We build bench cells for visual inspection and need the first ones in customers' hands this year.
Each cell needs a hanging parallel robot that carries a camera and a line laser round a workpiece.

1. We need 30 a year. A small machine shop will build them. There is no time for moulds or dies, and one fitter assembles and services with hand tools.
2. It carries our USB camera (76 x 83 x 26 mm, 200 g), its lens (59 mm long, 43 mm across, 78 g) and our laser (16 mm across, 75 mm long, 40 g), plus 0.5 kg. The camera has a 1/4-20 thread, 5.5 mm deep, in the middle of a 76 x 26 mm side, 63 mm from the lens axis.
3. With the carrier level, the camera looks 35 degrees below level and the laser straight down.
4. Travel, each near the middle of the others: 300 x 300 mm level, 250 mm in height, 45 degrees of tilt any way, and 90 degrees of turn each way. Load and accuracy should hold throughout.
5. It rises at 30 mm/s and returns to a taught view within 0.2 mm.
6. It stands on two upright M12 bolts, 45 mm apart, with at least 25 mm of thread available. Their face is 250 mm above the table. With the carrier level, the lens stays 100 mm above the table.
7. Parked low, it fits 550 mm wide, 750 mm deep and 850 mm high. Moving, it may sweep a circle of 1.2 m, up to 1.1 m above the lens's lowest point.
8. Mass is at most 12 kg, so that one person can lift it.
9. It runs on 24 V DC, at most 60 W, from a PC over USB.
10. If power fails, the camera stays where it is. Our stop button's contact halts the motion and puts out the laser.
11. It works indoors, in dry air. One drive can be changed while its neighbours stay in place.

The designer's answer:

### What the views ask for

The brief asks for three travels, two tilts and a turn, so the carrier needs six driven freedoms. Camera, lens and laser weigh 0.32 kg. I allow 0.25 kg for plates and joints, 0.5 kg for the payload and 0.5 kg for the moving leg parts. That makes about 1.6 kg, or 16 N.

At 30 mm/s inertia hardly counts. As a first estimate for ordinary poses, I let one leg carry everything while it leans 55 degrees: 16 / cos 55° = 28 N.

### Six freedoms from one kind of leg

| Choice | Option | At the brief's limits | Result |
|---|---|---|---|
| Motion | Three-arm delta with a wrist | The arms give only three travels. Three wrist motors of 0.15 kg add 0.45 kg to the carrier, nearly the payload again | Loses |
| | Six fixed legs on upright slides | A 250 mm lift needs six guides at least that long, besides the six drives | Loses |
| | Six legs that change length | One drive design, made six times, with all six motors on the frame; only the turntable's (item 4 of the check) rides along | Chosen |
| Leg | One-stage rod actuator | A 260 mm stroke doesn't fit into a closed length of 234 mm | Loses |
| | Screw that passes through its motor | The spare length stands above the motor | Chosen |
| Lower joint | Stock universal joint | Stops at 45 degrees. A tilt of 45 plus a leg's own lean of 24 can ask 69 | Loses |
| | Own wide-angle joint | With 35 degrees about one pin, it passes 90 about the other | Chosen |

### Leg length from the travel

The upper pivots stand in three pairs, 197 mm out along the base's arms and 90 mm apart. The lower joints stand in three pairs, 90 mm out and 18 mm apart, turned 60 degrees against the upper ones. With the carrier centred, each leg runs 147 mm sideways.

- **Height:** drops of 459 and 209 mm need legs of 482 and 256 mm.
- **Sideways:** a corner of the 300 mm square lies 212 mm off centre. At a drop of 330 mm it needs √(330² + 359²) = 488 mm.
- **Tilt:** 45 degrees lifts or lowers a joint by about 90 × sin 45° = 64 mm, well inside the range.

A stroke of 260 mm, from 233.5 to 493.5 mm, covers all three.

### A motor that hangs in its own gimbal

Each motor block swings on two trunnions in a fork, and the fork rolls in the base. All these axes cross the screw at one point, so the leg's force doesn't twist its mounting.

The fork's two 8 x 16 x 5 bearings have their centres 39 mm apart. A peak leg force of 130 N loads the outer one with 130 × 84 / 39 = 280 N. One cap under each arm clamps four outer rings with four M4 screws. At 0.4 N m each screw gives 0.4 / (0.2 × 0.004) = 500 N, so each ring has about 500 N. The 2 mm gap above the cap stays open, so the force reaches the rings. A wave washer behind each fork takes up end play.

### Force, speed and holding without a brake

A size 14 stepper turns a nut on a 6 mm screw with a 2 mm lead.

| | Needed | Available |
|---|---|---|
| Leg force | 28 N | 2π × 0.35 × 0.06 / 0.002 = 66 N, rated 65; peak 130 |
| Full step | – | 2 / 200 = 0.01 mm |
| Nut speed | 30 / 2 = 15 rev/s | to be tested under load |

An efficiency of 0.35 is below one half, so at that friction the screw doesn't run back and needs no brake. The weight mostly pulls on the legs, which suits a thin screw.

At full length the knob lands in a metal seat 2.5 mm past the stroke. At the other end the collar lands on the motor seat 5.5 mm past it. A magnet and a Hall switch at each end report before the stops.

### The joint that stops the screw spinning

The nut's torque must end somewhere, and a ball joint would let the screw turn with it. The universal joint holds it. Its 9 mm yokes have ears waisted to 2.8 mm, so one yoke can pass the other when both pins turn. Hardened 2 mm pins swing in reamed eyes.

### Holding camera and laser

The carrier is a 2 mm lattice plate. A 2.5 mm top plate stiffens it where the camera hangs. A mount bent to 35 degrees takes the tripod thread. A 2 mm washer under the tripod screw keeps it to 4.5 mm of a 5.5 mm hole. The laser stands in a 5 mm holder, locked by a set screw.

The lattice plate has no screw holes for the extra 0.5 kg, and the leads need the room above it. So the payload hangs under the laser holder, on four M4 threads 50 x 25 mm apart, and turns with the camera. Its screws may enter 5 mm at most, so that they stay clear of plate and leads.

### A frame that fits the two M12 bolts

A 45 x 90 profile has two cores 45 mm apart, which take M12 threads 30 mm deep. With the carrier far forward, the overhang gives about 23 N m at the foot. With 22.5 mm from bolts to edge, each bolt sees 23 / (2 × 0.0225) = 510 N. The base is 20 mm thick and opened into triangles with 4 mm ribs to save mass.

### Materials and processes at 30 a year

| Pieces | Material | Process and what it asks |
|---|---|---|
| Column, beam | 6063-T6 | Sawn profile; its slots save most drilling |
| Base, bearing caps | 6061-T6 | Milled and bored; window corners of 3.5 mm radius admit a cutter |
| Fork bridges, cheeks, motor blocks and seats, laser holder | 6061-T6 | Milled; pockets in blocks and seats have rounded corners |
| Fork shafts, trunnion pins | Stainless 303 | Turned; 10 mm collars |
| Knobs, collars, leg tubes | 6061-T6 | Turned; tubes sawn |
| Yokes | 42CrMo4, bought heat-treated | Turned, milled, reamed; no later quench moves the eyes |
| Crosses, tube ends, studs | 11SMnPb30 | Milled or turned |
| Platform | 6061-T6 | Laser-cut |
| Top plate, camera mount, terminal covers | 5052-H32 | Laser-cut; the last two bent |
| Case, lid | DC01 steel | Laser-cut, bent |
| Cable clamps | PA12 | Sintered powder; the curved bore needs no support |
| Boards | FR4 | Etched, placed |

Motors, bearings, angle bracket, connectors, camera, lens and laser are bought.

### Leads that follow six swinging blocks

Each motor has one 5.1 mm cable with a screw-locked plug. It arches into the beam's top slots, three to a side, where a clamp grips it. Three cables bundle to 11 mm and pass a 12 mm grommet in the column. The leads of camera and laser hang in a loop, bound to one leg and clipped to the column. The control unit sits on the column, with two drivers on each of three modules.

### Building it, and changing one drive

Column and beam come first, then the control unit, tested on the bench. Each drive is built aside. Arm by arm, the cap is held 3.5 mm low while two drives slide in, and is then tightened. The carrier rests on a block and is hung on one leg after another.

For service the leg is freed from its joint and the cap slackened. One drive then comes out while its neighbour stays.

### Check against the brief

1. **Volume and tooling:** met as to moulds and dies; no piece needs its own. Assembly with hand tools isn't fully shown: pressing bearings on and pins in must be tried with a bench vice, and the case must come with its 14 clinched standoffs set, as they need a press. Delivery this year is open until the turntable (item 4) is designed.
2. **Payload:** 65 N against an estimated 28 N in ordinary poses. With a turntable of 1 kg, a little more than item 8 leaves, it is 26 / cos 55° = 45 N. Full tilt with the load off centre is to be tested, and so is the pull on the joints' set screws. The extra 0.5 kg has its four threads under the laser holder, their middle about 55 mm from the carrier's; the test at full tilt must load it there.
3. **View angles:** met, 35 degrees and straight down.
4. **Travel:** the reach in level, height and tilt is met. At full tilt the yokes pass each other by an estimated 0.4 mm, still to be tested. **Turn is partly missed.** The legs reach 90 degrees, but a symmetric six-leg platform loses its hold there. I rate the load to 75. There, an estimated 0.05 mm of play per leg could turn the carrier 0.35 degrees. That is 90 × 0.0061 = 0.55 mm at its joints, so the 0.2 mm is missed there; by how much is still to be tested. Before release a driven, self-locking turntable must be put under the carrier to turn camera, laser and payload, so that the legs needn't. Its play, the way of its leads and a seventh motor driver have to be worked out, and so has what it costs in mass, power and lens height. The model doesn't have the turntable yet, nor the seventh driver.
5. **Speed and return within 0.2 mm:** the return is missed at 75 degrees of turn, as item 4 shows, and by the same estimate from about 45 degrees on; the rest is to be tested. There are no encoders, so lost steps go unseen until a limit switch. Before release the motor's torque at 15 rev/s must be shown to cover the load, or stronger motors fitted.
6. **Mount and lens height:** the mount is met, with 30 mm of thread. At full leg length the level lens is about 167 mm above the table. That leaves 67 mm for the turntable, still to be checked.
7. **Space:** met. Parked it is about 474 x 628 x 750 mm, cable arches included. Moving, knobs stay within 2 × (202 + 309) = 1,022 mm across and 620 + 309 = 929 mm high, from the level lens at its lowest. A turntable 67 mm high would make the two heights 817 and 996 mm, which still fit.
8. **Mass:** the pieces add up to about 11 kg, without the cables and the parts on the boards, which must be weighed too. That leaves less than 1 kg for the turntable, still to be checked.
9. **Power:** 24 × 2.2 = 53 W, which leaves 7 W for the turntable, still to be checked; the control unit has a USB socket.
10. **Power cut and stop:** holding is met only at the assumed friction. It needs more than about 2 / (π × 6) = 0.11, and a greased plastic nut can fall below that. It needs a test with worn, greased screws; if they run back, the drives must get a finer lead or a brake. The stop contact breaks the supply of motors and laser.
11. **Environment and service:** both met. The bare screws suit dry rooms only, and the carrier must be propped while a drive is out. Homing must start near level, never blind from full tilt.

design.py (build123d, millimetres) builds the pieces and their assembly, and ends with product, the parts list, where each made piece names the folder of its shop programs. Its other words: bodies: what moves as one, the first standing still; joins: how the copies of a body hold; joints: a tree, each at 0 in the pose drawn; loops: pins that close a linkage; couples: gears, screws, belts and cables; cables: drawn only; order: each copy with the way it comes from, and how far; show: about six seconds of the product at work; stands: false if it is held, hung or bolted down; mounted: what a wall, door or bench holds; yearly: how many are made in a year; spec: the ratings, loads, sizes and flows of such a product; drives: what moves each axis; tools: tool points with their payload. Part 1 of 4:

FILE: design.py
"""Six-leg camera manipulator: a hanging Stewart platform whose legs are lead screws through gimballed linear steppers."""

from functools import cache
from itertools import product as pairs
from math import acos, cos, radians, sin, sqrt, tan
from types import SimpleNamespace

from build123d import *


UP = (Align.CENTER, Align.CENTER, Align.MIN)
DOWN = (Align.CENTER, Align.CENTER, Align.MAX)
SIDES = (-1, 1)
PITCH = {2.5: 0.45, 3: 0.5, 4: 0.7, 5: 0.8, 6: 1, 8: 1.25, 12: 1.75}  # ISO coarse threads
CLEAR = {3: 3.4, 4: 4.5, 5: 5.5, 6: 6.6, 8: 9}  # ISO 273 medium
CSK_M3, CSK_M5 = 5.6, 11.2  # heads of DIN 965 M3 and ISO 10642 M5
LEAD_IN = 0.3
PLUG_GRIP = 0.04  # by so much a plug is tight in its socket

# ---------------------------------------------------------------- kinematics
ARMS = (270, 30, 150)  # directions of the base's three arms
PIVOT_OUT, PIVOT_ACROSS = 197, 45  # upper pivots, along and across an arm
JOINT_OUT, JOINT_ACROSS = 90, 9  # lower joints, along and across a corner of the platform
PLATFORM_X, PLATFORM_Y, DROP = 12, 30, 459  # the platform's place under the pivots
LEG_LENGTH = 537.5  # from the lower joint's centre to the knob's
KNOB_HOME, STROKE = 44, 260  # the knob's centre above the pivot at full length, and the travel from there

# ---------------------------------------------------------------- column and beam: profile 45 x 90, slot 8
PROFILE_W, PROFILE_H, PROFILE_R = 90, 45, 3
SLOT_X = 22.5
SLOT_OPEN, SLOT_LIP, SLOT_WIDE, SLOT_SIDE, SLOT_DEEP = 8.2, 4.5, 20, 9.5, 12.2  # behind the lips
CORE_D, PROFILE_WALL = 10, 2.5
COLUMN_L, COLUMN_PROUD = 600, 8
FOOT_TAP, FOOT_DRILL = 30, 35  # two M12 in the cores of its lower end bolt the column to the stand or the host machine
COLUMN_Y, BEAM_L = 320, 300
CAP_T = 4
CAP_PEG, PEG_TIGHT, PEG_SLIT = 8, 0.1, 2
CABLE_DEPTH, CABLE_HOLE, GROMMET_BORE, GROMMET_RIM = 8.3, 14, 12, 1.5  # the motor cables lie in the beam's top slots and pass through the column
CORE_CABLE, CORE_BEND, LANE_DEPTH = 5.1, 16, 9.6  # control cable 7 x 0.25 mm2, its least bend, and its axis on a slot's floor
LANE_X, LANE_Z = 2.6, 4.5  # three cables as a bundle of 11: two side by side, and the third on top
CLAMP_L, CLAMP_ENTRY, CLAMP_BORE, CLAMP_SLIT, CLAMP_HINGE = 30, 12, 4.4, 1, 3  # a clamp in the slot grips each cable where it enters
CLAMP_FOOT_W, CLAMP_DEEP, CLAMP_PLAY, CLAMP_NOSE = 14, 6.9, 0.15, 1
CLAMPS_Y = [COLUMN_Y - BEAM_L + k * CLAMP_L for k in range(3)]  # they stand in a row, shut in between the end cap and the cover strip
STRIP_FROM, STRIP_W, STRIP_T, STRIP_LEG = CLAMPS_Y[-1] + CLAMP_L, 10, 0.8, 0.7  # cover strips keep the cables in the slots
STRIP_L = COLUMN_Y - STRIP_FROM
ANGLE_L, ANGLE_W, ANGLE_T, ANGLE_WALL, ANGLE_RIB = 86, 87, 6, 4, 3
ANGLE_BOLTS = (22.5, 67.5)
ANGLE_PEG_HOLE, ANGLE_PEG_X, ANGLE_PEG_AT = 4.5, 17, 80
EJECTOR_D, EJECTOR_X, EJECTOR_DEEP = 7.5, 29, 0.2  # the marks of the die's ejectors, beside the peg holes
SLOT_NUT_L, SLOT_NUT_END, SLOT_NUT_W, SLOT_NUT_B, SLOT_NUT_EDGE, SLOT_NUT_NECK, SLOT_NUT_RIB = 22, 8, 13.5, 6.4, 4, 7.8, 1.2
SLOT_NUT_BALL, SLOT_NUT_OUT = 3.5, 1.3

# ---------------------------------------------------------------- base
BASE_T, ARM_W, ARM_END, BASE_FLAT = 20, 110, 156, 91
GRID = 36  # side of the lattice's triangles
BASE_RIB, BASE_WINDOW_R = 4, 3.5
ROOT_R = 7  # the cutter rounds the arms' roots
BASE_BOLTS_Y = (35, 78)
STEP_AT, STEP_R, SPLIT = 110, 2, 2  # the step for the bearing cap, and the gap above the cap
HOUSING_IN, HOUSING_ACROSS = 108, 29  # solid metal round the fork bearings begins here
CAP_SCREWS_OUT, CAP_SCREW_ACROSS, CAP_CBORE, CAP_CBORE_DEEP = (119, 149), 32.5, 8, 2.4
CAP_WINDOW_L, CAP_WINDOW_W, CAP_WINDOW_R = 28, 48, 7
CAP_DOWEL, CAP_DOWEL_L, CAP_DOWEL_IN, CAP_DOWEL_TIGHT = 4, 10, 5, 0.01  # two m6 dowels between the screws set the cap along its arm
CAP_SLOT_L, CAP_SLOT_PLAY, CAP_SLOT_DEEP = 5, 0.04, 4  # their slots leave it to the bearings to set it across
CAP_LIP, CAP_LIP_D = 1.5, 14  # shuts the outer bearing in
CAP_SLACK = 3.5  # so far the cap is lowered while a fork's bearings pass over the lip
BEARING_BORE, BEARING_D, BEARING_W, BEARING_INNER, BEARING_OUTER = 8, 16, 5, 10.6, 11  # 688 ZZ
SEAT_FIT = 0.005  # k5 on the bearing journals
BORE_FLOOR, SPRING_D, SPRING_BORE, SPRING_H = 109.6, 15.6, 12.8, 0.9  # a wave washer, 1.9 free, presses a fork's bearings against the lip with 20 N
SHAFT_AT = BORE_FLOOR + SPRING_H

# ---------------------------------------------------------------- fork
FORK_W, FORK_H, FORK_BACK, FORK_TIP = 68, 20, 40, 16
CHEEK_T, CHEEK_REBATE, CHEEK_SLIT, CHEEK_SCREW_Z, PINCH_AT = 7, 1, 1, 5.25, 12
BRIDGE_T, BRIDGE_BOSS_D, SHOULDER_D = 10, 10.5, 10  # boss and shoulders
BRIDGE_W = FORK_W - 2 * (CHEEK_T - CHEEK_REBATE)
BRIDGE_X = BRIDGE_T / 2 - FORK_BACK
BRIDGE_BOSS = PIVOT_OUT - FORK_BACK - ARM_END + CAP_LIP
BRIDGE_TAP, BRIDGE_DRILL = 11.5, 13.5
SHAFT_SPIGOT, SHAFT_SPIGOT_D, SHAFT_TAP, SHAFT_DRILL = 9, 7.98, 9, 12
SHAFT_SPAN = ARM_END - CAP_LIP - SHAFT_AT

# ---------------------------------------------------------------- motor block
BLOCK_L, BLOCK_W, BLOCK_TOP, BLOCK_WALL, BLOCK_R = 50, 48, 47, 2, 6.5  # wall and inner radius
SEAT_T, SEAT_PLAY, SEAT_LEDGE = 11, 0.1, 0.5
SOCKET_WALL, KNOB_HOLE, SCREW_HOLE = 4.5, 13, 7
WELL_D, WELL_FLOOR, WELL_UNDER, WELL_HOLE = 16, 38.5, 36.5, 6.6  # the knob's hole is a well that hangs from the block's roof
OVERRUN = 2.5  # so far past full length the knob lands in the well's conical seat: the leg's hard stop
BLOCK_TAP, BLOCK_DRILL = 5.5, 7.5  # for the screw through the block's inner face
PIN_PILOT, PIN_THREAD, PIN_RELIEF, PIN_ROOT = 6, 8, 1.6, 3.8
PIN_FLATS, PIN_FLAT_AT, PIN_FLAT_W = 8, 0.5, 3
PIN_SHOULDER = (FORK_W - BLOCK_W) / 2 - BEARING_W
SEAT_TAP, SEAT_DRILL, SEAT_CBORE, SEAT_CBORE_DEEP, SEAT_PILOT_DEEP = 9, 11.5, 6, 4.5, 2.2
MOTOR_S, MOTOR_L, MOTOR_BELL, MOTOR_CHAMFER = 35.2, 28, 7.5, 3.5  # NEMA 14
MOTOR_HOLES, MOTOR_PILOT, MOTOR_PILOT_H = 26, 22, 2
BACK_HOLES, BACK_TAP = 25, 4  # two M2.5 in the motor's back, as for an encoder
TIE_L, TIE_HOLE, TIE_HEAD_D, TIE_SUNK = 20, 3.2, 5, 3.5
ROTOR_D, AIR_GAP, ROTOR_SLEEVE, MAGNET_T, ROTOR_TEETH, TOOTH_GAP, NUT_D = 19, 0.15, 9, 2, 50, 0.6, 8.4
POLES, POLE_W, COIL_IN, COIL_OUT, COIL_W, COIL_END = 8, 3.6, 11, 14.6, 7, 2.3
MOTOR_BEARING_D, MOTOR_BEARING_W, WAVE_H, ROTOR_PLAY = 17, 4, 0.6, 0.05  # 689
SCREW_D, SCREW_LEAD, SCREW_DEPTH, SCREW_TIP, SCREW_TAIL = 6, 2, 0.2, 7, 11
DSUB_Z, DSUB_HOLES, DSUB_FLANGE_L, DSUB_FLANGE_W, DSUB_FLANGE_T = 36.5, 25, 31, 12.5, 0.8  # D-sub, shell size E
DSUB_SHELL_L, DSUB_SHELL_W, DSUB_SHELL_H, DSUB_BACK, DSUB_CUP, DSUB_PITCH, DSUB_ROWS = 16.3, 7.9, 6, 4.5, 4.8, 2.77, 2.84
DSUB_RECESS_L, DSUB_RECESS_W, DSUB_RECESS_R = 32, 13.5, 2  # the flange lies flush in it
DSUB_WINDOW_L, DSUB_WINDOW_W, DSUB_WINDOW_R = 20, 11, 2.5
JACK_FLATS, JACK_H, JACK_TAP, JACK_STUD = 4.75, 5, 4.5, 5  # the D-sub's screw locks: posts that hold the socket
JACK_L, JACK_HEAD_D, JACK_WELL, JACK_SEAT = 8, 4.6, 5, 10  # and screws sunk in the hood
HOOD_W, HOOD_TO, HOOD_CHAMFER, HOOD_SCREW_D, BOOT_D, BOOT_TO = 15, 16, 4, 3, 6.5, 29
HOOD_FROM = DSUB_FLANGE_T + JACK_H
HOME_T, HOME_FROM, HOME_TO, HOME_W, HOME_BORE, HOME_HOLE = 1, -10, 17, 40, 6.8, 2.7  # the home board lies on the motor's back
HOME_SENSOR = (-5.4, 0)  # the Hall switch, under the well
HOME_HEADERS = {"socket": (7, 13, 0.6), "motor": (4, 13, -13.4), "retract": (3, 13, 14)}  # ways and place of the headers for the three leads
RETRACT_FROM, RETRACT_TO, RETRACT_W, RETRACT_DEEP = 3.5, 16.5, 17, 4.5  # the retract board hangs in a pocket under the motor seat
RETRACT_SENSOR, RETRACT_SCREW, RETRACT_HEADER = (5.4, 0), (6.5, 5.4), (13.2, 0)  # on the board
POCKET_FROM, POCKET_PLAY, POCKET_R, LEAD_NOTCH_AT, LEAD_NOTCH_W = 2, 0.4, 2, 18.5, 6  # its lead goes up through a notch
PICO_PITCH, PICO_END, PICO_BACK, PICO_MOUTH, PICO_H, PICO_WALL, PICO_PLUG = 1.25, 1.5, 1.6, 2.6, 3.4, 0.4, 4  # Molex PicoBlade

# ---------------------------------------------------------------- leg
KNOB_D, KNOB_FLAT, KNOB_TAP, KNOB_DRILL = 10, 4, 5.5, 7
# A ring under the knob, north pole down. The Hall switch (50 to 175 G) sees none of its field at full length, 175 G at 1.3 past it, and twice that at the stop.
# A second on the collar, north pole up, trips the retract board's switch 4 to 4.9 past the stroke, and gives it 300 G at 5.5, where the collar lands on the motor seat.
MAGNET_D, MAGNET_BORE, MAGNET_H = 6, 4.1, 3
COLLAR_L, COLLAR_HEAD_D, COLLAR_HEAD, COLLAR_TAPER, COLLAR_D = 37.5, 10, 6, 4, 8.5
COLLAR_TAP, COLLAR_DRILL = 10, 13
TUBE_D, TUBE_WALL, TUBE_L = 9, 1, 172
PLUG_L, GLUE_GAP, END_FLANGE = 15, 0.2, 1
YOKE_D, YOKE_L, YOKE_GAP, YOKE_ROOT, YOKE_BORE, YOKE_DRILL, YOKE_SCREW = 9, 12, 6.2, 6.3, 4, 8, 9.3
EAR_W, EAR_R, SCALLOP_R, SCALLOP_TO = 4.4, 2, 3, 7  # EAR_R rounds the ears' tips and the gap's root
WAIST_W, WAIST_AT, WAIST_R = 2.8, 3.4, 2.5  # behind its eye each ear is waisted, and takes the other yoke's ear when both pins turn
CROSS_PIN, CROSS_PIN_L, PIN_TIGHT, PIN_PLAY, CROSS_T, CROSS_PLAY = 2, 10, 0.02, 0.01, 4, 0.03
DOWEL_D = CROSS_PIN + PIN_TIGHT  # oversize pins: tight in the cross, and greased in the yokes' reamed eyes, where they swing at under 1 mm/s
NUT_PLAY = 0.03  # across the screw's diameter in its moulded nut
CROSS_W = YOKE_GAP - CROSS_PLAY
SPIGOT_L, NOTCH_W, NOTCH_DEEP, SPIGOT_PLAY = 5.4, 3.2, 0.5, 0.03
WASHER_T, WASHER_D, SEAT_WASHER_T, SEAT_WASHER_D = 0.8, 9, 1, 10  # M4 under the nut, M5 under the stud
STUD_THREAD, STUD_PILOT, STUD_RELIEF, STUD_ROOT = 8.2, 2.6, 1.6, 3
STUD_PILOT_D, STUD_FLAT, STUD_PLAY = 5.2, 2.1, 0.15  # the pilot's flat clocks the stud in a D-shaped hole
EAR_AT = (YOKE_GAP + YOKE_D) / 4
JOINT_HEIGHT = 18  # the joints' centres above the platform
STUD_BODY = JOINT_HEIGHT - YOKE_L - SEAT_WASHER_T
TUBE_AT = YOKE_L + END_FLANGE
SCREW_AT = TUBE_AT + TUBE_L + COLLAR_L + MAGNET_H
SCREW_L = LEG_LENGTH - KNOB_FLAT - MAGNET_H - SCREW_AT

# ---------------------------------------------------------------- platform, camera and laser
CORNERS = (90, 210, 330)
PLATFORM_T, PLATFORM_SIDE, PLATFORM_CORNER, PLATFORM_RIB, PLATFORM_WINDOW_R = 2, 62, 100, 6, 2.5
TOP_T, TOP_FRONT, TOP_BACK, TOP_W, TOP_SHOULDER, TOP_R = 2.5, 14, 64, 104, 4, 2
CAMERA_SCREW_X, CAMERA_SCREW_Y = 18, 36
HOLDER_T, HOLDER_W, HOLDER_BACK, HOLDER_SHOULDER, HOLDER_NOSE, HOLDER_NOSE_W = 5, 85, -29, -67, -93, 16
HOLDER_SCREWS = [(s * x, y) for s in SIDES for x, y in ((18, -35), (36, -58))]
PAYLOAD_Y = -54.5
PAYLOAD_SCREWS = [(x * 25, PAYLOAD_Y + y * 12.5) for x, y in pairs(SIDES, SIDES)]  # M4 from below, for the payload
LASER_Y, LASER_D, LASER_L, LASER_PROUD, LASER_SEAM = -80, 16, 75, 17, 57
LASER_LEAD_D, LASER_CLIP_AT, LASER_CLIP_REACH = 3, (4, -41), 9.5  # behind the laser the lattice is solid, and a P-clip grips the laser's lead
MOUNT_T, MOUNT_W, MOUNT_BEND_Y, MOUNT_BACK, MOUNT_SLOPE = 3, 56, 22, 45, 35
MOUNT_R, MOUNT_CABLE_AT, WINDOW_W, WINDOW_SLOPE, WINDOW_FLAT, WINDOW_R = 4, 10, 14, 15, 6, 2  # the camera's lead and plug pass a window through the bend
CAMERA_TILT, CAMERA_AT = 35, 40.5  # below level; the face's distance from the mount's bend
CAMERA_W, CAMERA_H, CAMERA_T, CAMERA_R, CAMERA_AXIS, CAMERA_BOSS_D, CAMERA_BOSS = 76, 83, 26, 4, 63, 33, 6
C_MOUNT, C_MOUNT_PITCH, C_MOUNT_L = 25.4, 25.4 / 32, 4  # 1 inch x 32
TRIPOD, TRIPOD_PITCH, TRIPOD_HOLE, TRIPOD_SCREW_L = 6.35, 1.27, 6.8, 9.5  # 1/4-20 UNC
TRIPOD_DEEP, TRIPOD_WASHER_D, TRIPOD_WASHER_T = 5.5, 12, 2  # ISO 1222: the screw stands out 4.5
CAMERA_USB, MINI_W, MINI_H, MINI_L = 32, 6.8, 3, 6  # the USB mini-B socket in the back, from the top edge
LEAD_D, LEAD_OFF, LEAD_CLIP_AT, LEAD_CLIP_L, LEAD_CLIP_W = 4, 5, 15, 6, 14  # the lead runs down the camera's back, through a clip
LENS_L, LENS_D, LENS_NECK_D, LENS_HOOD_D, LENS_HOOD, LENS_GLASS_D = 59, 32, 28, 43, 3, 24
LENS_RINGS = ((19, 27), (39, 50))  # the ribbed rings for iris and focus, from the camera's face
LENS_LOCK_D, LENS_LOCK_TURN = 2, 30  # the hole for a lock screw, between the rings
BUNDLE_D = 9  # the spiral wrap round the leads of camera and laser
WRAP_LEG, WRAP_FROM, WRAP_TURNS, WRAP_PITCH, WRAP_T, WRAP_SIDE = 4, 35, 12, 9, 0.8, 225  # a second wrap binds the bundle to this leg's tube, which takes the loop's weight and drag
WRAP_GRIP = 0.2  # its turns are sprung open, and press on the tube
P_CLIP_W, P_CLIP_T, P_CLIP_REACH, P_CLIP_HOLE, P_CLIP_DROP = 10, 1.2, 12.5, 4.4, 105  # grips the loop's other end on the column's back, so far under the pivots
P_CLIP_AXIS = P_CLIP_T + BUNDLE_D / 2

# ---------------------------------------------------------------- I/O unit: x across, y up, z out from the column
UNIT_DROP = 288.5  # its centre under the pivots
CASE_W, CASE_H, CASE_T, CASE_END, LID_Z, LID_LIP, CASE_NOTCH = 166, 152, 1, 13.5, 30.6, 7, 1
BOARD_T = 1.6
CASE_EAR_W, CASE_EAR_TO, CASE_EAR_R, CASE_SCREW_Y = 64, 96, 3, 88.5  # an ear at each end, under the terminal cover
CASE_SCREWS = [(x * SLOT_X, y * CASE_SCREW_Y) for y, x in pairs(SIDES, SIDES)]
VENT_X, VENT_Y, VENT_L, VENT_W, VENT_PITCH, VENTS = 62, 39, 24, 3, 7, 4
CLINCH_D = 4.2  # self-clinching standoffs M3
MAIN_Z, MAIN_LEFT, MAIN_RIGHT, MAIN_H = 6, -78, 80, 52
MAIN_SCREWS = [(x, s * 19) for x in (-73, 0, 73) for s in SIDES]
TERMINAL_PITCH, TERMINALS = 5.08, 16
MODULE_X = TERMINAL_PITCH * TERMINALS / 2
MODULE_Z, MODULE_W, MODULE_IN, MODULE_OUT, MODULE_SCREW_X, MODULE_SCREW_Y = 14, 80.5, 14.5, 74.5, 36.5, 59.5
BUS_Y, BUS_PITCH, BUS_WAYS, BUS_SOCKET_H, BUS_PIN = 19.5, 2, 6, 4.4, 0.5  # 2 x 6 headers, 2 mm pitch
TERMINAL_Y, HEADER_D, HEADER_H, PLUG_OUT, PLUG_H, TERMINAL_HOLE = 66, 12, 8.6, 10, 15, 1.4  # under the covers
LAMP_Y, LAMP_PITCH, LAMPS, LAMP_D = 40, 2 * TERMINAL_PITCH, 8, 4.5
USB_Y, USB_W, USB_H, USB_L, PORT_OUT = -7, 12, 11, 16, 85  # USB type B
SUPPLY_Y, SUPPLY_W, SUPPLY_H, SUPPLY_L, STOP_OUT = 7.5, 10.2, 10, 12, 78
COVER_T, COVER_Z, COVER_FROM, COVER_TO, COVER_TAB, COVER_SCREW_Y, COVER_R = 1.5, 32, 64, 103, 118, 111, 2
CLIP_DROPS = (45, 130, 330)  # the motor cables are tied to holders on the column's back, so far under the pivots; one of each three goes on to the last
CLIP_W, CLIP_H, CLIP_L, CLIP_WALL, CLIP_LEG, CLIP_BARB = 12, 15, 8, 1.5, 0.9, 0.35
STRAP_W, STRAP_T, STRAP_PLAY, STRAP_HEAD = 3.6, 1.2, 0.6, (4.6, 6.2, 6.4)  # cable tie
CLIP_SPREAD = 0.2  # the legs of holders and cover strips stand this much wider than the slot on each side, and press on its lips

# ---------------------------------------------------------------- heights: the lens's lowest point lies at z = 0
TILT = radians(CAMERA_TILT)
PLATFORM_Z = PLATFORM_T + MOUNT_T + (CAMERA_AT + LENS_L) * sin(TILT) + (CAMERA_AXIS + LENS_HOOD_D / 2) * cos(TILT)
PIVOT_Z = PLATFORM_Z + JOINT_HEIGHT + DROP
BEAM_Z = PIVOT_Z + BASE_T / 2
COLUMN_TOP = BEAM_Z + PROFILE_H + COLUMN_PROUD


def turned(out, across, angle):
    """The point so far out along a direction in plan, and so far to its left."""
    a = radians(angle)
    return out * cos(a) - across * sin(a), out * sin(a) + across * cos(a)


def turn_profile(points):
    """The half section (radius, z) of a round piece, to be revolved about z."""
    with BuildSketch(Plane.XZ) as section:
        Polygon(*points, align=None)
    return section.sketch


def drill_profile(d, depth, mouth=0.0, tap=None, tap_depth=0.0):
    """Half section of a blind hole from z = 0 downward, with the drill's point of 118 degrees; a thread is at its major diameter."""
    wide = tap or d
    points = [(0, 0), (wide / 2 + mouth, 0)] + [(wide / 2, -mouth)] * bool(mouth)
    points += [(wide / 2, -tap_depth), (d / 2, -tap_depth)] * bool(tap)
    return points + [(d / 2, -depth), (0, -depth - d / 2 / tan(radians(59)))]


@cache
def tapped_hole(size, thread, depth):
    with BuildPart() as hole:
        revolve(turn_profile(drill_profile(size - PITCH[size], depth, LEAD_IN, size, thread)), Axis.Z)
    return hole.part


def lattice(limits, rib, radius, pads=()):
    """The triangular windows of an isogrid with a node at the origin. limits and pads are outlines that a window's rounded corners stay inside and outside of."""
    row = GRID * sqrt(3) / 2
    with BuildSketch() as cores:
        for i, j in pairs(range(-8, 8), range(-6, 6)):
            for x, y, turn in ((i + j / 2 + 0.5, j + 1 / 3, 90), (i + j / 2 + 1, j + 2 / 3, 270)):
                if limits.is_inside((x * GRID, y * row)):
                    with Locations((x * GRID, y * row)):
                        RegularPolygon(row / 3 - rib / 2 - radius, 3, major_radius=False, rotation=turn)
        add(offset(limits, -radius, kind=Kind.INTERSECTION, mode=Mode.PRIVATE), mode=Mode.INTERSECT)
        for pad in pads:
            add(offset(pad, radius, kind=Kind.INTERSECTION, mode=Mode.PRIVATE), mode=Mode.SUBTRACT)
    return [Face(core.outer_wire().offset_2d(radius)) for core in cores.faces() if core.area > 10]


def outline(points):
    return Face(Wire.make_polygon(points))


# ================================================================ frame
def profile_section():
    with BuildSketch() as section:
        RectangleRounded(PROFILE_W, PROFILE_H, PROFILE_R)
        floor = SLOT_WIDE / 2 - (SLOT_DEEP - SLOT_SIDE)
        half = [(SLOT_OPEN / 2, 0), (SLOT_OPEN / 2, -SLOT_LIP), (SLOT_WIDE / 2, -SLOT_LIP), (SLOT_WIDE / 2, -SLOT_SIDE), (floor, -SLOT_DEEP)]
        wide_faces = [Location((x * SLOT_X, y * PROFILE_H / 2), 90 - 90 * y) for x, y in pairs(SIDES, SIDES)]
        with Locations(*wide_faces, *[Location((s * PROFILE_W / 2, 0), -90 * s) for s in SIDES]):
            Polygon(*half[::-1], *[(-x, y) for x, y in half], align=None, mode=Mode.SUBTRACT)
        with GridLocations(2 * SLOT_X, 0, 2, 1):
            Circle(CORE_D / 2, mode=Mode.SUBTRACT)
        void = (PROFILE_H - SLOT_WIDE) / 2 - 2 * PROFILE_WALL
        with GridLocations(PROFILE_W - 2 * PROFILE_WALL - void, PROFILE_H - 2 * PROFILE_WALL - void, 2, 2):
            RectangleRounded(void, void, 1, mode=Mode.SUBTRACT)
        RectangleRounded(2 * void + 2 * PROFILE_WALL, PROFILE_H - 2 * PROFILE_WALL, 1, mode=Mode.SUBTRACT)
        RectangleRounded(2 * SLOT_X - CORE_D - 3 * PROFILE_WALL, 2 * (PROFILE_H / 2 - SLOT_DEEP - PROFILE_WALL), 2, mode=Mode.SUBTRACT)
    return section.sketch


def make_column():
    with BuildPart() as column:
        extrude(profile_section(), amount=-COLUMN_L)
        with Locations(Plane.XZ), Locations(*[(s * SLOT_X, -COLUMN_PROUD - CABLE_DEPTH) for s in SIDES]):
            Hole(CABLE_HOLE / 2)
        with Locations(*[Location((s * SLOT_X, 0, -COLUMN_L), (180, 0, 0)) for s in SIDES]):
            add(tapped_hole(12, FOOT_TAP, FOOT_DRILL), mode=Mode.SUBTRACT)
    return column.part


def make_beam():
    with BuildPart() as beam:
        extrude(profile_section(), amount=-BEAM_L)
    return beam.part


def make_end_cap():
    with BuildPart() as cap:
        with BuildSketch():
            RectangleRounded(PROFILE_W, PROFILE_H, PROFILE_R)
        extrude(amount=CAP_T)
        fillet(cap.edges().group_by(Axis.Z)[-1], 1)
        with GridLocations(2 * SLOT_X, 0, 2, 1):
            Cylinder((CORE_D + PEG_TIGHT) / 2, CAP_PEG, align=DOWN)
        chamfer(cap.edges().group_by(Axis.Z)[0], 1)
        with GridLocations(2 * SLOT_X, 0, 2, 1):
            Cylinder(CORE_D / 2 - 1.5, CAP_PEG, align=DOWN, mode=Mode.SUBTRACT)
            Box(PEG_SLIT, 2 * CORE_D, CAP_PEG, align=DOWN, mode=Mode.SUBTRACT)  # the pegs are slit, and spring
    return cap.part


def make_grommet():
    """Lines a cable hole right through the column; its rim lies on z = 0."""
    r = CABLE_HOLE / 2
    with BuildPart() as grommet:
        revolve(turn_profile([(GROMMET_BORE / 2, GROMMET_RIM), (r + 2, GROMMET_RIM), (r + 2, 0), (r + 0.15, 0), (r + 0.15, 3 - PROFILE_H), (r - 0.3, 1 - PROFILE_H),
                              (GROMMET_BORE / 2, 1 - PROFILE_H)]), Axis.Z)
    return grommet.part


def snap_leg(thickness, nose):
    """A barbed leg in a slot, as it stands when free: down its outer face from z = 0, and back up."""
    root, side = SLOT_OPEN / 2, SLOT_OPEN / 2 + CLIP_SPREAD
    return [(root, 0), (side, -SLOT_LIP), (side + CLIP_BARB, -SLOT_LIP), (root - CLIP_BARB, -SLOT_LIP - nose), (root - thickness, -SLOT_LIP - nose),
            (side - thickness, -SLOT_LIP), (root - thickness, 0)]


def make_slot_cover():
    """Its head lies on z = 0 and it runs along y; two barbed legs snap behind the slot's lips."""
    half = [(STRIP_W / 2, STRIP_T), (STRIP_W / 2, 0), *snap_leg(STRIP_LEG, 2)]
    with BuildPart() as strip:
        with BuildSketch(Plane.XZ):
            Polygon(*half[::-1], *[(-x, z) for x, z in half], align=None)
        extrude(amount=-STRIP_L)
    return strip.part


def make_cable_clamp():
    """Its head lies on z = 0 and it runs along y. The cable, threaded through the curved bore, spreads the two jaws; the slot's lips press them shut on it as the clamp is pushed in, hinge first."""
    neck, foot = SLOT_OPEN / 2 - CLAMP_PLAY, -SLOT_LIP - 2 * CLAMP_PLAY
    half = [(STRIP_W / 2, STRIP_T), (STRIP_W / 2, 0), (neck, 0), (neck, foot), (CLAMP_FOOT_W / 2, foot), (CLAMP_FOOT_W / 2, -CLAMP_DEEP)]
    with BuildPart() as clamp:
        with BuildSketch(Plane.XZ):
            Polygon(*half[::-1], *[(-x, z) for x, z in half], align=None)
        extrude(amount=-CLAMP_L)
        chamfer(clamp.edges().filter_by(Axis.Z).group_by(Axis.Y)[-1].filter_by_position(Axis.Z, -CLAMP_DEEP, foot), CLAMP_NOSE)
        with Locations(Location((0, CLAMP_ENTRY + CORE_BEND, CORE_BEND - LANE_DEPTH), (0, 90, 0))):
            Torus(CORE_BEND, CLAMP_BORE / 2, mode=Mode.SUBTRACT)
        Box(CLAMP_SLIT, 2 * (CLAMP_L - CLAMP_HINGE), 2 * SLOT_DEEP, mode=Mode.SUBTRACT)
    return clamp.part


def make_angle_bracket():
    """One leg lies under the beam, along -y; the other on the column, along -z."""
    with BuildPart() as bracket:
        with BuildSketch(Plane.YZ):
            Polygon((0, 0), (-ANGLE_L, 0), (-ANGLE_L, -ANGLE_T), (-ANGLE_T, -ANGLE_L), (0, -ANGLE_L), align=None)
        extrude(amount=ANGLE_W / 2, both=True)
        pocket = ANGLE_W / 2 - ANGLE_WALL - ANGLE_RIB / 2
        with Locations(*[(s * (ANGLE_RIB + pocket) / 2, -ANGLE_T - ANGLE_L / 2, -ANGLE_T) for s in SIDES]):
            Box(pocket, ANGLE_L, ANGLE_L, align=DOWN, mode=Mode.SUBTRACT)
        for leg in (Plane.XY, Plane.XZ):
            with Locations(leg), Locations(*[(s * SLOT_X, -at) for s in SIDES for at in ANGLE_BOLTS]):
                Cylinder(CLEAR[8] / 2, 2 * ANGLE_T, mode=Mode.SUBTRACT)
            with Locations(leg), Locations(*[(s * ANGLE_PEG_X, -ANGLE_PEG_AT) for s in SIDES]):
                Cylinder(ANGLE_PEG_HOLE / 2, 2 * ANGLE_T, mode=Mode.SUBTRACT)
        for face in (Plane.XY.offset(-ANGLE_T), Plane.XZ.offset(ANGLE_T)):
            with Locations(face), Locations(*[(s * EJECTOR_X, -ANGLE_PEG_AT) for s in SIDES]):
                Cylinder(EJECTOR_D / 2, 2 * EJECTOR_DEEP, mode=Mode.SUBTRACT)
    return bracket.part


def make_slot_nut(size):
    low = SLOT_NUT_W / 2 - (SLOT_NUT_B - SLOT_NUT_EDGE)
    half = [(low, -SLOT_NUT_B), (SLOT_NUT_W / 2, -SLOT_NUT_EDGE), (SLOT_NUT_W / 2, 0), (SLOT_NUT_NECK / 2, 0), (SLOT_NUT_NECK / 2, SLOT_NUT_RIB)]
    with BuildPart() as nut:
        with BuildSketch(Plane.YZ.offset(-SLOT_NUT_END)):
            Polygon(*half, *[(-y, z) for y, z in half[::-1]], align=None)
        extrude(amount=SLOT_NUT_L)
        with Locations((SLOT_NUT_L - SLOT_NUT_END - SLOT_NUT_BALL, 0, SLOT_NUT_BALL / 2 - SLOT_NUT_B - SLOT_NUT_OUT)):
            Sphere(SLOT_NUT_BALL / 2)  # the sprung ball
        Hole(size / 2)
    return nut.part


def make_cable_holder():
    """A saddle whose two barbed legs snap behind a slot's lips; the cables lie on it along y, and their tie passes under its top."""
    leg = snap_leg(CLIP_LEG, SLOT_LIP)
    with BuildPart() as holder:
        with BuildSketch(Plane.XZ):
            RectangleRounded(CLIP_W, CLIP_H, 1, align=(Align.CENTER, Align.MIN))
            with Locations((0, CLIP_H / 2)):
                Rectangle(CLIP_W - 2 * CLIP_WALL, CLIP_H - 2 * CLIP_WALL, mode=Mode.SUBTRACT)
            for s in SIDES:
                Polygon(*[(s * x, z) for x, z in leg][::-s], align=None)
        extrude(amount=CLIP_L / 2, both=True)
        with Locations((0, 0, CLIP_H - CLIP_WALL)):
            Box(CLIP_W, STRAP_W + STRAP_PLAY, STRAP_T + STRAP_PLAY, align=DOWN, mode=Mode.SUBTRACT)
    return holder.part


def make_cable_tie(lanes):
    """Drawn tight round a holder's top and the cables that lie on it."""
    with BuildSketch() as held:
        with Locations((0, CLIP_H - CLIP_WALL / 2)):
            Rectangle(CLIP_W, CLIP_WALL)
        with Locations(*[(x, CLIP_H + CORE_CABLE / 2 + z) for x, z in lanes]):
            Circle(CORE_CABLE / 2)
        make_hull()
    with BuildPart() as tie:
        with BuildSketch(Plane.XZ):
            add(offset(held.sketch, STRAP_T, mode=Mode.PRIVATE))
            add(held.sketch, mode=Mode.SUBTRACT)
        extrude(amount=STRAP_W / 2, both=True)
        with Locations((CLIP_W / 2 + STRAP_T / 2, 0, CLIP_H)):
            Box(*STRAP_HEAD, align=(Align.MIN, Align.CENTER, Align.CENTER))
    return tie.part


def make_p_clip(bore, reach):
    """Drawn shut. Its foot lies on z = 0 round the screw, and the cable runs along y on its -x side."""
    with BuildPart() as clip:
        with BuildSketch(Plane.XZ), Locations((-reach, 0)):
            Rectangle(reach + P_CLIP_W / 2, 2 * P_CLIP_T, align=(Align.MIN, Align.MIN))
            with Locations((0, P_CLIP_T + bore / 2)):
                Circle(P_CLIP_T + bore / 2)
                Circle(bore / 2, mode=Mode.SUBTRACT)
        extrude(amount=P_CLIP_W / 2, both=True)
        fillet(clip.edges().filter_by(Axis.Z).group_by(Axis.X)[-1], 0.4 * P_CLIP_W)
        Hole(P_CLIP_HOLE / 2)
    return clip.part


def base_corners(inset=0):
    half, end = ARM_W / 2 - inset, ARM_END - inset
    root = 2 * (BASE_FLAT - inset) - sqrt(3) * half
    return [turned(out, across, arm) for arm in ARMS for out, across in ((root, -half), (end, -half), (end, half), (root, half))]


def base_outline():
    with BuildSketch() as plan:
        Polygon(*base_corners(), align=None)
        fillet([v for v in plan.vertices() if Vector(v).length < ARM_END], ROOT_R)
    return plan.sketch


def base_windows():
    housing = lambda s: ((HOUSING_IN, s * HOUSING_ACROSS), (ARM_END, s * HOUSING_ACROSS), (ARM_END, s * ARM_W / 2), (HOUSING_IN, s * ARM_W / 2))
    pads = [outline([turned(*p, arm) for p in housing(s)]) for arm in ARMS for s in SIDES]
    windows = lattice(outline(base_corners(BASE_RIB)), BASE_RIB, BASE_WINDOW_R, pads)
    return [w for w in windows if min(w.distance_to((x, y, 0)) for x, y in BASE_BOLTS) > CLEAR[8] - 1]


BASE_BOLTS = [(s * SLOT_X, y) for y in BASE_BOLTS_Y for s in SIDES]
CAP_SCREWS = [(out, s * CAP_SCREW_ACROSS) for out in CAP_SCREWS_OUT for s in SIDES]
CAP_DOWELS = [(sum(CAP_SCREWS_OUT) / 2, s * CAP_SCREW_ACROSS) for s in SIDES]


def make_base():
    """The lattice base; the fork shafts lie in z = 0."""
    with BuildPart() as bore:  # for a fork's two bearings; its floor lies behind the step, and bears the wave washer all round
        deep = ARM_END - BORE_FLOOR
        revolve(turn_profile([(0, 0), (BEARING_D / 2 + LEAD_IN, 0), (BEARING_D / 2, -LEAD_IN), (BEARING_D / 2, -deep), (0, -deep)]), Axis.Z)
    with BuildPart() as step:
        with BuildSketch(Plane.XZ) as side:
            with Locations((STEP_AT, SPLIT / 2)):
                Rectangle(ARM_END, BASE_T, align=(Align.MIN, Align.MAX))
            fillet(side.vertices().group_by(Axis.X)[0].sort_by(Axis.Y)[-1], STEP_R)
        extrude(amount=ARM_W / 2 + 1, both=True)
    with BuildPart() as base:
        with BuildSketch():
            add(base_outline())
            add(base_windows(), mode=Mode.SUBTRACT)
            with Locations(*BASE_BOLTS):
                Circle(CLEAR[8] / 2, mode=Mode.SUBTRACT)
            with Locations(*[turned(*at, arm) for arm in ARMS for at in CAP_SCREWS]):
                Circle(4 / 2, mode=Mode.SUBTRACT)  # M4
        extrude(amount=BASE_T / 2, both=True)
        with Locations(*[Rot(0, 0, arm) for arm in ARMS]):
            add(step.part, mode=Mode.SUBTRACT)
            with Locations(*[Location((ARM_END, s * PIVOT_ACROSS, 0), (0, 90, 0)) for s in SIDES]):
                add(bore.part, mode=Mode.SUBTRACT)
        with Locations(*[Location((*turned(*at, arm), SPLIT / 2), (180, 0, 0)) for arm in ARMS for at in CAP_DOWELS]):
            CounterSinkHole(CAP_DOWEL / 2, CAP_DOWEL / 2 + LEAD_IN, CAP_DOWEL_IN, counter_sink_angle=90)
    return base.part


BEARING_CAP_L = ARM_END - STEP_AT - SPLIT
BEARING_CAP_X = ARM_END - BEARING_CAP_L / 2


def make_bearing_cap():
    """Clamps an arm's four fork bearings into their seats, across an open gap; drawn where it lies under the arm along x."""
    with BuildPart() as cap:
        with BuildSketch(Plane.XY.offset(-BASE_T / 2)), Locations((BEARING_CAP_X, 0)):
            Rectangle(BEARING_CAP_L, ARM_W)
            RectangleRounded(CAP_WINDOW_L, CAP_WINDOW_W, CAP_WINDOW_R, mode=Mode.SUBTRACT)
        extrude(amount=(BASE_T - SPLIT) / 2)
        with BuildSketch(Plane.XY.offset(-SPLIT / 2)), Locations(*CAP_DOWELS):
            SlotOverall(CAP_SLOT_L, CAP_DOWEL + CAP_SLOT_PLAY, rotation=90)
        extrude(amount=-CAP_SLOT_DEEP, mode=Mode.SUBTRACT)
        chamfer(cap.edges(Select.LAST).group_by(Axis.Z)[-1], LEAD_IN)
        with Locations(*[Location((ARM_END - BEARING_CAP_L, s * PIVOT_ACROSS, 0), (0, -90, 0)) for s in SIDES]):
            CounterBoreHole(CAP_LIP_D / 2, BEARING_D / 2, BEARING_CAP_L - CAP_LIP)
        with Locations(*[Location((x, y, -BASE_T / 2), (180, 0, 0)) for x, y in CAP_SCREWS]):
            CounterBoreHole(CLEAR[4] / 2, CAP_CBORE / 2, CAP_CBORE_DEEP)
    return cap.part


# ================================================================ fork: x outward along the arm, y along the trunnions
def make_bearing_ring(bore, outside):
    with BuildPart() as ring:
        Cylinder(outside / 2, BEARING_W, align=UP)
        Hole(bore / 2)
        if outside == BEARING_D:
            chamfer(ring.edges().filter_by(GeomType.CIRCLE).group_by(SortBy.RADIUS)[-1], 0.2)
    return ring.part


def make_fork_shaft():
    """Along z from the inner bearing's far face; both inner rings stand against its collar."""
    r, tip = (BEARING_BORE + SEAT_FIT) / 2, SHAFT_SPAN + SHAFT_SPIGOT
    spigot, collar = SHAFT_SPIGOT_D / 2, SHOULDER_D / 2
    with BuildPart() as shaft:
        revolve(turn_profile([(0, 0), (r - LEAD_IN, 0), (r, LEAD_IN), (r, BEARING_W), (collar, BEARING_W), (collar, SHAFT_SPAN - BEARING_W), (r, SHAFT_SPAN - BEARING_W),
                              (r, SHAFT_SPAN - LEAD_IN), (spigot, SHAFT_SPAN), (spigot, tip - LEAD_IN), (spigot - LEAD_IN, tip), (0, tip)]), Axis.Z)
        with Locations((0, 0, tip)):
            add(tapped_hole(5, SHAFT_TAP, SHAFT_DRILL), mode=Mode.SUBTRACT)
    return shaft.part


def make_bridge():
    with BuildPart() as bridge:
        with Locations((BRIDGE_X, 0, 0)):
            Box(BRIDGE_T, BRIDGE_W, FORK_H)
        with BuildSketch(Plane.YZ.offset(-FORK_BACK)):
            Circle(BRIDGE_BOSS_D / 2)  # bears on the outer bearing's inner ring
        extrude(amount=-BRIDGE_BOSS)
        with Locations(Plane.YZ.offset(BRIDGE_T - FORK_BACK)):
            CounterSinkHole(BEARING_BORE / 2, CSK_M5 / 2, counter_sink_angle=90)
        with Locations(*[Location((BRIDGE_X, s * BRIDGE_W / 2, z * CHEEK_SCREW_Z), (-90 * s, 0, 0)) for s, z in pairs(SIDES, SIDES)]):
            add(tapped_hole(3, BRIDGE_TAP, BRIDGE_DRILL), mode=Mode.SUBTRACT)
    return bridge.part


def make_cheek():
    """Its outer face lies on z = 0. A screw across the slit at its tip draws it shut on the trunnion bearing."""
    with BuildPart() as cheek:
        with BuildSketch():
            with Locations((-FORK_BACK, 0)):
                Rectangle(FORK_BACK + FORK_TIP, FORK_H, align=(Align.MIN, Align.CENTER))
            Rectangle(FORK_TIP, CHEEK_SLIT, align=(Align.MIN, Align.CENTER), mode=Mode.SUBTRACT)
        extrude(amount=-CHEEK_T)
        CounterSinkHole(BEARING_D / 2, BEARING_D / 2 + LEAD_IN, counter_sink_angle=90)
        with Locations((BRIDGE_X, 0, -CHEEK_T)):
            Box(BRIDGE_T, FORK_H, CHEEK_REBATE, align=UP, mode=Mode.SUBTRACT)  # locates the bridge
        with Locations(*[(BRIDGE_X, s * CHEEK_SCREW_Z) for s in SIDES]):
            CounterSinkHole(CLEAR[3] / 2, CSK_M3 / 2, counter_sink_angle=90)
        with Locations(Location((PINCH_AT, FORK_H / 2, -CHEEK_T / 2), (-90, 0, 0))):
            Hole(3 / 2)  # M3
            CounterSinkHole(CLEAR[3] / 2, CSK_M3 / 2, FORK_H / 2, counter_sink_angle=90)
    return cheek.part


# ================================================================ motor block: z up the screw, from the pivot
SEAT_L, SEAT_W = BLOCK_L - 2 * BLOCK_WALL, BLOCK_W - 2 * BLOCK_WALL
ROOM_L, ROOM_W = BLOCK_L - BLOCK_WALL - SEAT_LEDGE - SOCKET_WALL, SEAT_W - 2 * SEAT_LEDGE
ROOM_X = (SOCKET_WALL - BLOCK_WALL - SEAT_LEDGE) / 2
MOTOR_SCREWS = [(x * MOTOR_HOLES / 2, y * MOTOR_HOLES / 2) for x, y in pairs(SIDES, SIDES)]
BACK_SCREWS = [(0, s * BACK_HOLES / 2) for s in SIDES]
RETRACT = Location((0, 0, RETRACT_DEEP - SEAT_T / 2), (180, 0, 0))  # the retract board's place: it looks down
WELL_SEAT = 2 * (WELL_FLOOR - KNOB_HOME + OVERRUN + KNOB_D / sqrt(2))  # across the mouth of the 90 degree seat


def make_motor_block():
    with BuildPart() as block:
        with Locations((0, 0, -SEAT_T / 2)):
            Box(BLOCK_L, BLOCK_W, BLOCK_TOP + SEAT_T / 2, align=UP)
        with BuildSketch():
            RectangleRounded(SEAT_L, SEAT_W, BLOCK_R)
        extrude(amount=SEAT_T / 2, both=True, mode=Mode.SUBTRACT)
        with BuildSketch(), Locations((ROOM_X, 0)):
            RectangleRounded(ROOM_L, ROOM_W, BLOCK_R)
        extrude(amount=BLOCK_TOP - BLOCK_WALL, mode=Mode.SUBTRACT)
        with Locations((0, 0, BLOCK_TOP)):
            Cylinder(WELL_D / 2, BLOCK_TOP - WELL_UNDER, align=DOWN)
            Hole(KNOB_HOLE / 2, BLOCK_TOP - WELL_FLOOR)
        with Locations((0, 0, WELL_FLOOR)):
            CounterSinkHole(WELL_HOLE / 2, WELL_SEAT / 2, counter_sink_angle=90)
        with Locations(Plane.XZ):
            Hole(PIN_PILOT / 2)
        with Locations(Location((-BLOCK_L / 2, 0, 0), (0, -90, 0))):
            CounterSinkHole(CLEAR[3] / 2, CSK_M3 / 2, 2 * BLOCK_WALL, counter_sink_angle=90)
        with BuildSketch(Plane.YZ.offset(-BLOCK_L / 2)), Locations((0, DSUB_Z)):
            RectangleRounded(DSUB_RECESS_L, DSUB_RECESS_W, DSUB_RECESS_R)
        extrude(amount=DSUB_FLANGE_T, mode=Mode.SUBTRACT)
        with BuildSketch(Plane.YZ.offset(-BLOCK_L / 2)), Locations((0, DSUB_Z)):
            RectangleRounded(DSUB_WINDOW_L, DSUB_WINDOW_W, DSUB_WINDOW_R)
            with GridLocations(DSUB_HOLES, 0, 2, 1):
                Circle(3 / 2)  # M3
        extrude(amount=SOCKET_WALL, mode=Mode.SUBTRACT)
    return block.part

def make_motor_seat():
    with BuildPart() as seat:
        with BuildSketch():
            RectangleRounded(SEAT_L - SEAT_PLAY, SEAT_W - SEAT_PLAY, BLOCK_R)
        extrude(amount=SEAT_T / 2, both=True)
        chamfer(seat.edges().group_by(Axis.Z)[-1], LEAD_IN)
        with Locations((0, 0, SEAT_T / 2)):
            CounterBoreHole(SCREW_HOLE / 2, (MOTOR_PILOT + SEAT_PLAY) / 2, SEAT_PILOT_DEEP)  # NEMA 14 pilot
        with Locations(*[Location((x, y, -SEAT_T / 2), (180, 0, 0)) for x, y in MOTOR_SCREWS]):
            CounterBoreHole(CLEAR[3] / 2, SEAT_CBORE / 2, SEAT_CBORE_DEEP)
        with Locations(*[Location((0, s * (SEAT_W - SEAT_PLAY) / 2, 0), (-90 * s, 0, 0)) for s in SIDES]):
            add(tapped_hole(5, SEAT_TAP, SEAT_DRILL), mode=Mode.SUBTRACT)
        with Locations(Location(((SEAT_PLAY - SEAT_L) / 2, 0, 0), (0, -90, 0))):
            add(tapped_hole(3, BLOCK_TAP, BLOCK_DRILL), mode=Mode.SUBTRACT)
        with BuildSketch(Plane.XY.offset(-SEAT_T / 2)), Locations((POCKET_FROM, 0)):
            RectangleRounded(SEAT_L, RETRACT_W + POCKET_PLAY, POCKET_R, align=(Align.MIN, Align.CENTER))
        extrude(amount=RETRACT_DEEP, mode=Mode.SUBTRACT)
        with BuildSketch(), Locations((LEAD_NOTCH_AT, 0)):
            RectangleRounded(SEAT_L, LEAD_NOTCH_W, POCKET_R, align=(Align.MIN, Align.CENTER))
        extrude(amount=SEAT_T / 2, both=True, mode=Mode.SUBTRACT)
        with Locations(RETRACT * Pos(*RETRACT_SCREW)):
            Hole(2.5 / 2)  # M2.5
    return seat.part


PIN_PILOT_L = BLOCK_WALL - 0.2
PIN_TIP = PIN_PILOT_L + PIN_THREAD


def make_trunnion_pin():
    """Its shoulder lies on z = 0, against the block; the M5 end screws into the motor seat."""
    r, pilot, end = (BEARING_BORE + SEAT_FIT) / 2, (PIN_PILOT - SPIGOT_PLAY) / 2, PIN_SHOULDER + BEARING_W
    crest, root = 5 / 2, PIN_ROOT / 2
    with BuildPart() as pin:
        revolve(turn_profile([(0, -PIN_TIP), (root, -PIN_TIP), (crest, crest - root - PIN_TIP), (crest, -PIN_PILOT_L - PIN_RELIEF), (root, -PIN_PILOT_L - PIN_RELIEF), (root, -PIN_PILOT_L),
                              (pilot - LEAD_IN, -PIN_PILOT_L), (pilot, LEAD_IN - PIN_PILOT_L), (pilot, 0), (SHOULDER_D / 2, 0), (SHOULDER_D / 2, PIN_SHOULDER),
                              (r, PIN_SHOULDER), (r, end - LEAD_IN), (r - LEAD_IN, end), (0, end)]), Axis.Z)
        with Locations(*[(s * (PIN_FLATS + SHOULDER_D) / 2, 0, PIN_FLAT_AT) for s in SIDES]):
            Box(SHOULDER_D, SHOULDER_D, PIN_FLAT_W, align=UP, mode=Mode.SUBTRACT)  # spanner flats
    return pin.part


def motor_outline():
    with BuildSketch() as square:
        Rectangle(MOTOR_S, MOTOR_S)
        chamfer(square.vertices(), MOTOR_CHAMFER)
    return square.sketch


MOTOR_BEARINGS_Z = (MOTOR_BELL - MOTOR_BEARING_W - 1.5, MOTOR_L - MOTOR_BELL + 1.5)


def bell(seat):
    """An end bell between z = 0 and the stator, with room for the coils' ends and a bearing seat of that depth."""
    with BuildPart() as blank:
        extrude(motor_outline(), amount=MOTOR_BELL)
        with BuildSketch(Plane.XY.offset(MOTOR_BELL)):
            Circle(COIL_OUT + 1)
            Circle(COIL_IN - 0.5, mode=Mode.SUBTRACT)
        extrude(amount=-COIL_END - 0.7, mode=Mode.SUBTRACT)
        with Locations((0, 0, MOTOR_BELL)):
            CounterBoreHole(ROTOR_SLEEVE / 2 + 0.5, MOTOR_BEARING_D / 2, seat)
    return blank.part


def make_front_bell():
    with BuildPart() as front:
        add(bell(MOTOR_BELL - MOTOR_BEARINGS_Z[0]))
        with BuildSketch():
            Circle(MOTOR_PILOT / 2)
            Circle(ROTOR_SLEEVE / 2 + 0.5, mode=Mode.SUBTRACT)
        extrude(amount=-MOTOR_PILOT_H)
        with Locations(*MOTOR_SCREWS):
            Hole(3 / 2)  # M3: the mounting screws enter from the front, the tie screws from behind
    return front.part


def make_rear_bell():
    """Its back lies on z = 0."""
    with BuildPart() as rear:
        add(bell(MOTOR_BELL - MOTOR_BEARINGS_Z[0] + WAVE_H))
        with Locations(*[Location((x, y, 0), (180, 0, 0)) for x, y in MOTOR_SCREWS]):
            CounterBoreHole(TIE_HOLE / 2, TIE_HEAD_D / 2 + 0.2, TIE_SUNK)
        with Locations(*BACK_SCREWS):
            Cylinder(2.5 / 2, BACK_TAP, align=UP, mode=Mode.SUBTRACT)  # M2.5
    return rear.part


def make_motor_stator():
    with BuildPart() as stator:
        with BuildSketch() as slots:
            Circle(COIL_OUT + 0.7)
            RegularPolygon(COIL_IN - 0.2, POLES, major_radius=False, rotation=180 / POLES, mode=Mode.SUBTRACT)
            with PolarLocations(COIL_OUT, POLES):
                Rectangle(COIL_OUT, POLE_W, mode=Mode.SUBTRACT)
            with PolarLocations(COIL_IN, POLES, 180 / POLES):
                Rectangle(4, 1.5)  # the winding needle's way
            Circle(ROTOR_D / 2 + AIR_GAP)
            with Locations(*MOTOR_SCREWS):
                Circle(TIE_HOLE / 2)
        with BuildSketch(Plane.XY.offset(MOTOR_BELL)) as lamination:
            add(motor_outline())
            add(slots.sketch, mode=Mode.SUBTRACT)
        extrude(lamination.sketch, amount=MOTOR_L - 2 * MOTOR_BELL)
    return stator.part


def make_motor_coils():
    stack = MOTOR_L - 2 * MOTOR_BELL
    with BuildPart() as coil:
        with BuildSketch(Plane.YZ.offset(COIL_IN)), Locations((0, MOTOR_L / 2)):
            RectangleRounded(COIL_W, stack + 2 * COIL_END, 2)
            Rectangle(POLE_W, stack, mode=Mode.SUBTRACT)
        extrude(amount=COIL_OUT - COIL_IN)
    with BuildPart() as coils, PolarLocations(0, POLES):
        add(coil.part)
    return coils.part


def make_motor_bearing():
    """Shielded; the shields lie a little below the rings' faces."""
    with BuildPart() as bearing:
        Cylinder(MOTOR_BEARING_D / 2, MOTOR_BEARING_W, align=UP)
        Hole(ROTOR_SLEEVE / 2 + 0.02)
        for z in (0, MOTOR_BEARING_W):
            with BuildSketch(Plane.XY.offset(z)):
                Circle(MOTOR_BEARING_D / 2 - 1)
                Circle(ROTOR_SLEEVE / 2 + 1, mode=Mode.SUBTRACT)
            extrude(amount=0.3, both=True, mode=Mode.SUBTRACT)
    return bearing.part


def make_motor_rotor():
    """Two toothed caps, half a tooth apart, on either side of the magnet."""
    with BuildPart() as rotor:
        for s in SIDES:
            with BuildSketch(Plane.XY.offset((MOTOR_L + s * MAGNET_T) / 2)):
                Circle(ROTOR_D / 2)
                with PolarLocations(ROTOR_D / 2, ROTOR_TEETH, s * 90 / ROTOR_TEETH):
                    Rectangle(2 * TOOTH_GAP, TOOTH_GAP, mode=Mode.SUBTRACT)
                Circle(ROTOR_SLEEVE / 2 + 1, mode=Mode.SUBTRACT)
            extrude(amount=s * (MOTOR_L / 2 - MOTOR_BELL - MAGNET_T / 2))
    return rotor.part


NUT_FROM, NUT_TO = MOTOR_BEARINGS_Z[0] + MOTOR_BEARING_W, MOTOR_BEARINGS_Z[1] - ROTOR_PLAY


def make_rotor_sleeve():
    """Brass, with a journal at each end; the nut is moulded into its middle."""
    r, free, nut = ROTOR_SLEEVE / 2, SCREW_D / 2 + 0.4, NUT_D / 2
    with BuildPart() as sleeve:
        revolve(turn_profile([(free, 0), (r, 0), (r, NUT_FROM), (r + 1, NUT_FROM), (r + 1, NUT_TO), (r, NUT_TO), (r, MOTOR_L - 0.5), (free, MOTOR_L - 0.5),
                              (free, NUT_TO), (nut, NUT_TO), (nut, NUT_FROM), (free, NUT_FROM)]), Axis.Z)
    return sleeve.part


def make_lead_screw():
    """From its lower shoulder up; both ends are M4."""
    r = SCREW_D / 2
    thread = [(r - SCREW_DEPTH * (k % 2), k * SCREW_LEAD / 2) for k in range(2, 2 * int(SCREW_L / SCREW_LEAD) - 1)]  # drawn as shallow rings
    with BuildPart() as screw:
        revolve(turn_profile([(0, -SCREW_TAIL), (1.6, -SCREW_TAIL), (2, 0.4 - SCREW_TAIL), (2, 0), (r, 0), *thread, (r, SCREW_L), (2, SCREW_L),
                              (2, SCREW_L + SCREW_TIP - 0.4), (1.6, SCREW_L + SCREW_TIP), (0, SCREW_L + SCREW_TIP)]), Axis.Z)
    return screw.part


def d_shell(grow=0.0):
    with BuildSketch() as shell:
        Trapezoid(DSUB_SHELL_L + 1.5 + 2 * grow, DSUB_SHELL_W + 2 * grow, 80)
        fillet(shell.vertices(), 2.3 + grow)
    return shell.sketch


def make_dsub_socket():
    """Its flange lies on z = 0; a short lead to the home board is soldered into the cups behind it."""
    with BuildPart() as socket:
        with BuildSketch():
            RectangleRounded(DSUB_FLANGE_L, DSUB_FLANGE_W, 1)
            with GridLocations(DSUB_HOLES, 0, 2, 1):
                Circle(1.6, mode=Mode.SUBTRACT)
        extrude(amount=DSUB_FLANGE_T)
        extrude(d_shell(), amount=DSUB_FLANGE_T + DSUB_SHELL_H)
        extrude(d_shell(1.1), amount=-DSUB_BACK)
        for side, count in ((1, 5), (-1, 4)):
            with Locations((0, side * DSUB_ROWS / 2, -DSUB_BACK)), GridLocations(DSUB_PITCH, 0, count, 1):
                Cylinder(0.7, DSUB_CUP, align=DOWN)
    return socket.part


def make_dsub_plug():
    """With its short two-piece hood and the shrink sleeve of its cable."""
    with BuildPart() as plug:
        with BuildSketch(Plane.XZ) as plan:
            with Locations((0, HOOD_FROM)):
                Rectangle(DSUB_FLANGE_L, HOOD_TO - HOOD_FROM, align=(Align.CENTER, Align.MIN))
            chamfer(plan.vertices().group_by(Axis.Y)[-1], HOOD_CHAMFER)
        extrude(amount=HOOD_W / 2, both=True)
        with BuildSketch(Plane.XZ):
            add(plan.sketch_local)
            add(offset(plan.sketch_local, -0.4, kind=Kind.INTERSECTION, mode=Mode.PRIVATE), mode=Mode.SUBTRACT)
        extrude(amount=0.3, both=True, mode=Mode.SUBTRACT)  # the seam between the hood's halves
        with BuildSketch(Plane.XY.offset(DSUB_FLANGE_T)):
            add(d_shell(0.5))
        extrude(amount=DSUB_SHELL_H)
        extrude(d_shell(0.05), amount=DSUB_FLANGE_T + DSUB_SHELL_H, mode=Mode.SUBTRACT)
        with Locations((0, 0, HOOD_TO)):
            Cylinder(BOOT_D / 2, BOOT_TO - HOOD_TO, align=UP)
            with GridLocations(DSUB_HOLES, 0, 2, 1):
                CounterBoreHole(3.2 / 2, JACK_WELL / 2, HOOD_TO - JACK_SEAT)
        with Locations(*[Location((0, s * HOOD_W / 2, (HOOD_FROM + HOOD_TO) / 2), (-90 * s, 0, 0)) for s in SIDES]):
            Hole(HOOD_SCREW_D / 2, 1)  # the screw that closes the hood
    return plug.part


def make_home_board():
    """Carries the Hall switch that finds full length, and a header each for the leads of motor, D-sub and retract board."""
    with BuildPart() as board:
        with BuildSketch():
            with Locations((HOME_FROM, 0)):
                Rectangle(HOME_TO - HOME_FROM, HOME_W, align=(Align.MIN, Align.CENTER))
            Circle(HOME_BORE / 2, mode=Mode.SUBTRACT)
            with Locations(*BACK_SCREWS):
                Circle(HOME_HOLE / 2, mode=Mode.SUBTRACT)
        extrude(amount=HOME_T)
    return board.part


def make_retract_board():
    """Carries the Hall switch that finds the drawn-in leg; the screw passes its end, at the origin."""
    with BuildPart() as board:
        with BuildSketch():
            with Locations((RETRACT_FROM, 0)):
                Rectangle(RETRACT_TO - RETRACT_FROM, RETRACT_W, align=(Align.MIN, Align.CENTER))
            with Locations(RETRACT_SCREW):
                Circle(HOME_HOLE / 2, mode=Mode.SUBTRACT)
        extrude(amount=HOME_T)
    return board.part


def pico_mouth(ways, grow=0.0):
    """The section of a lead's plug, at the floor of its header."""
    with BuildSketch(Plane.YZ.offset(PICO_WALL - PICO_BACK)) as mouth, Locations((0, PICO_H / 2)):
        Rectangle((ways - 1) * PICO_PITCH + 2 * (PICO_END - PICO_WALL) + grow, PICO_H - 2 * PICO_WALL + grow)
    return mouth.sketch
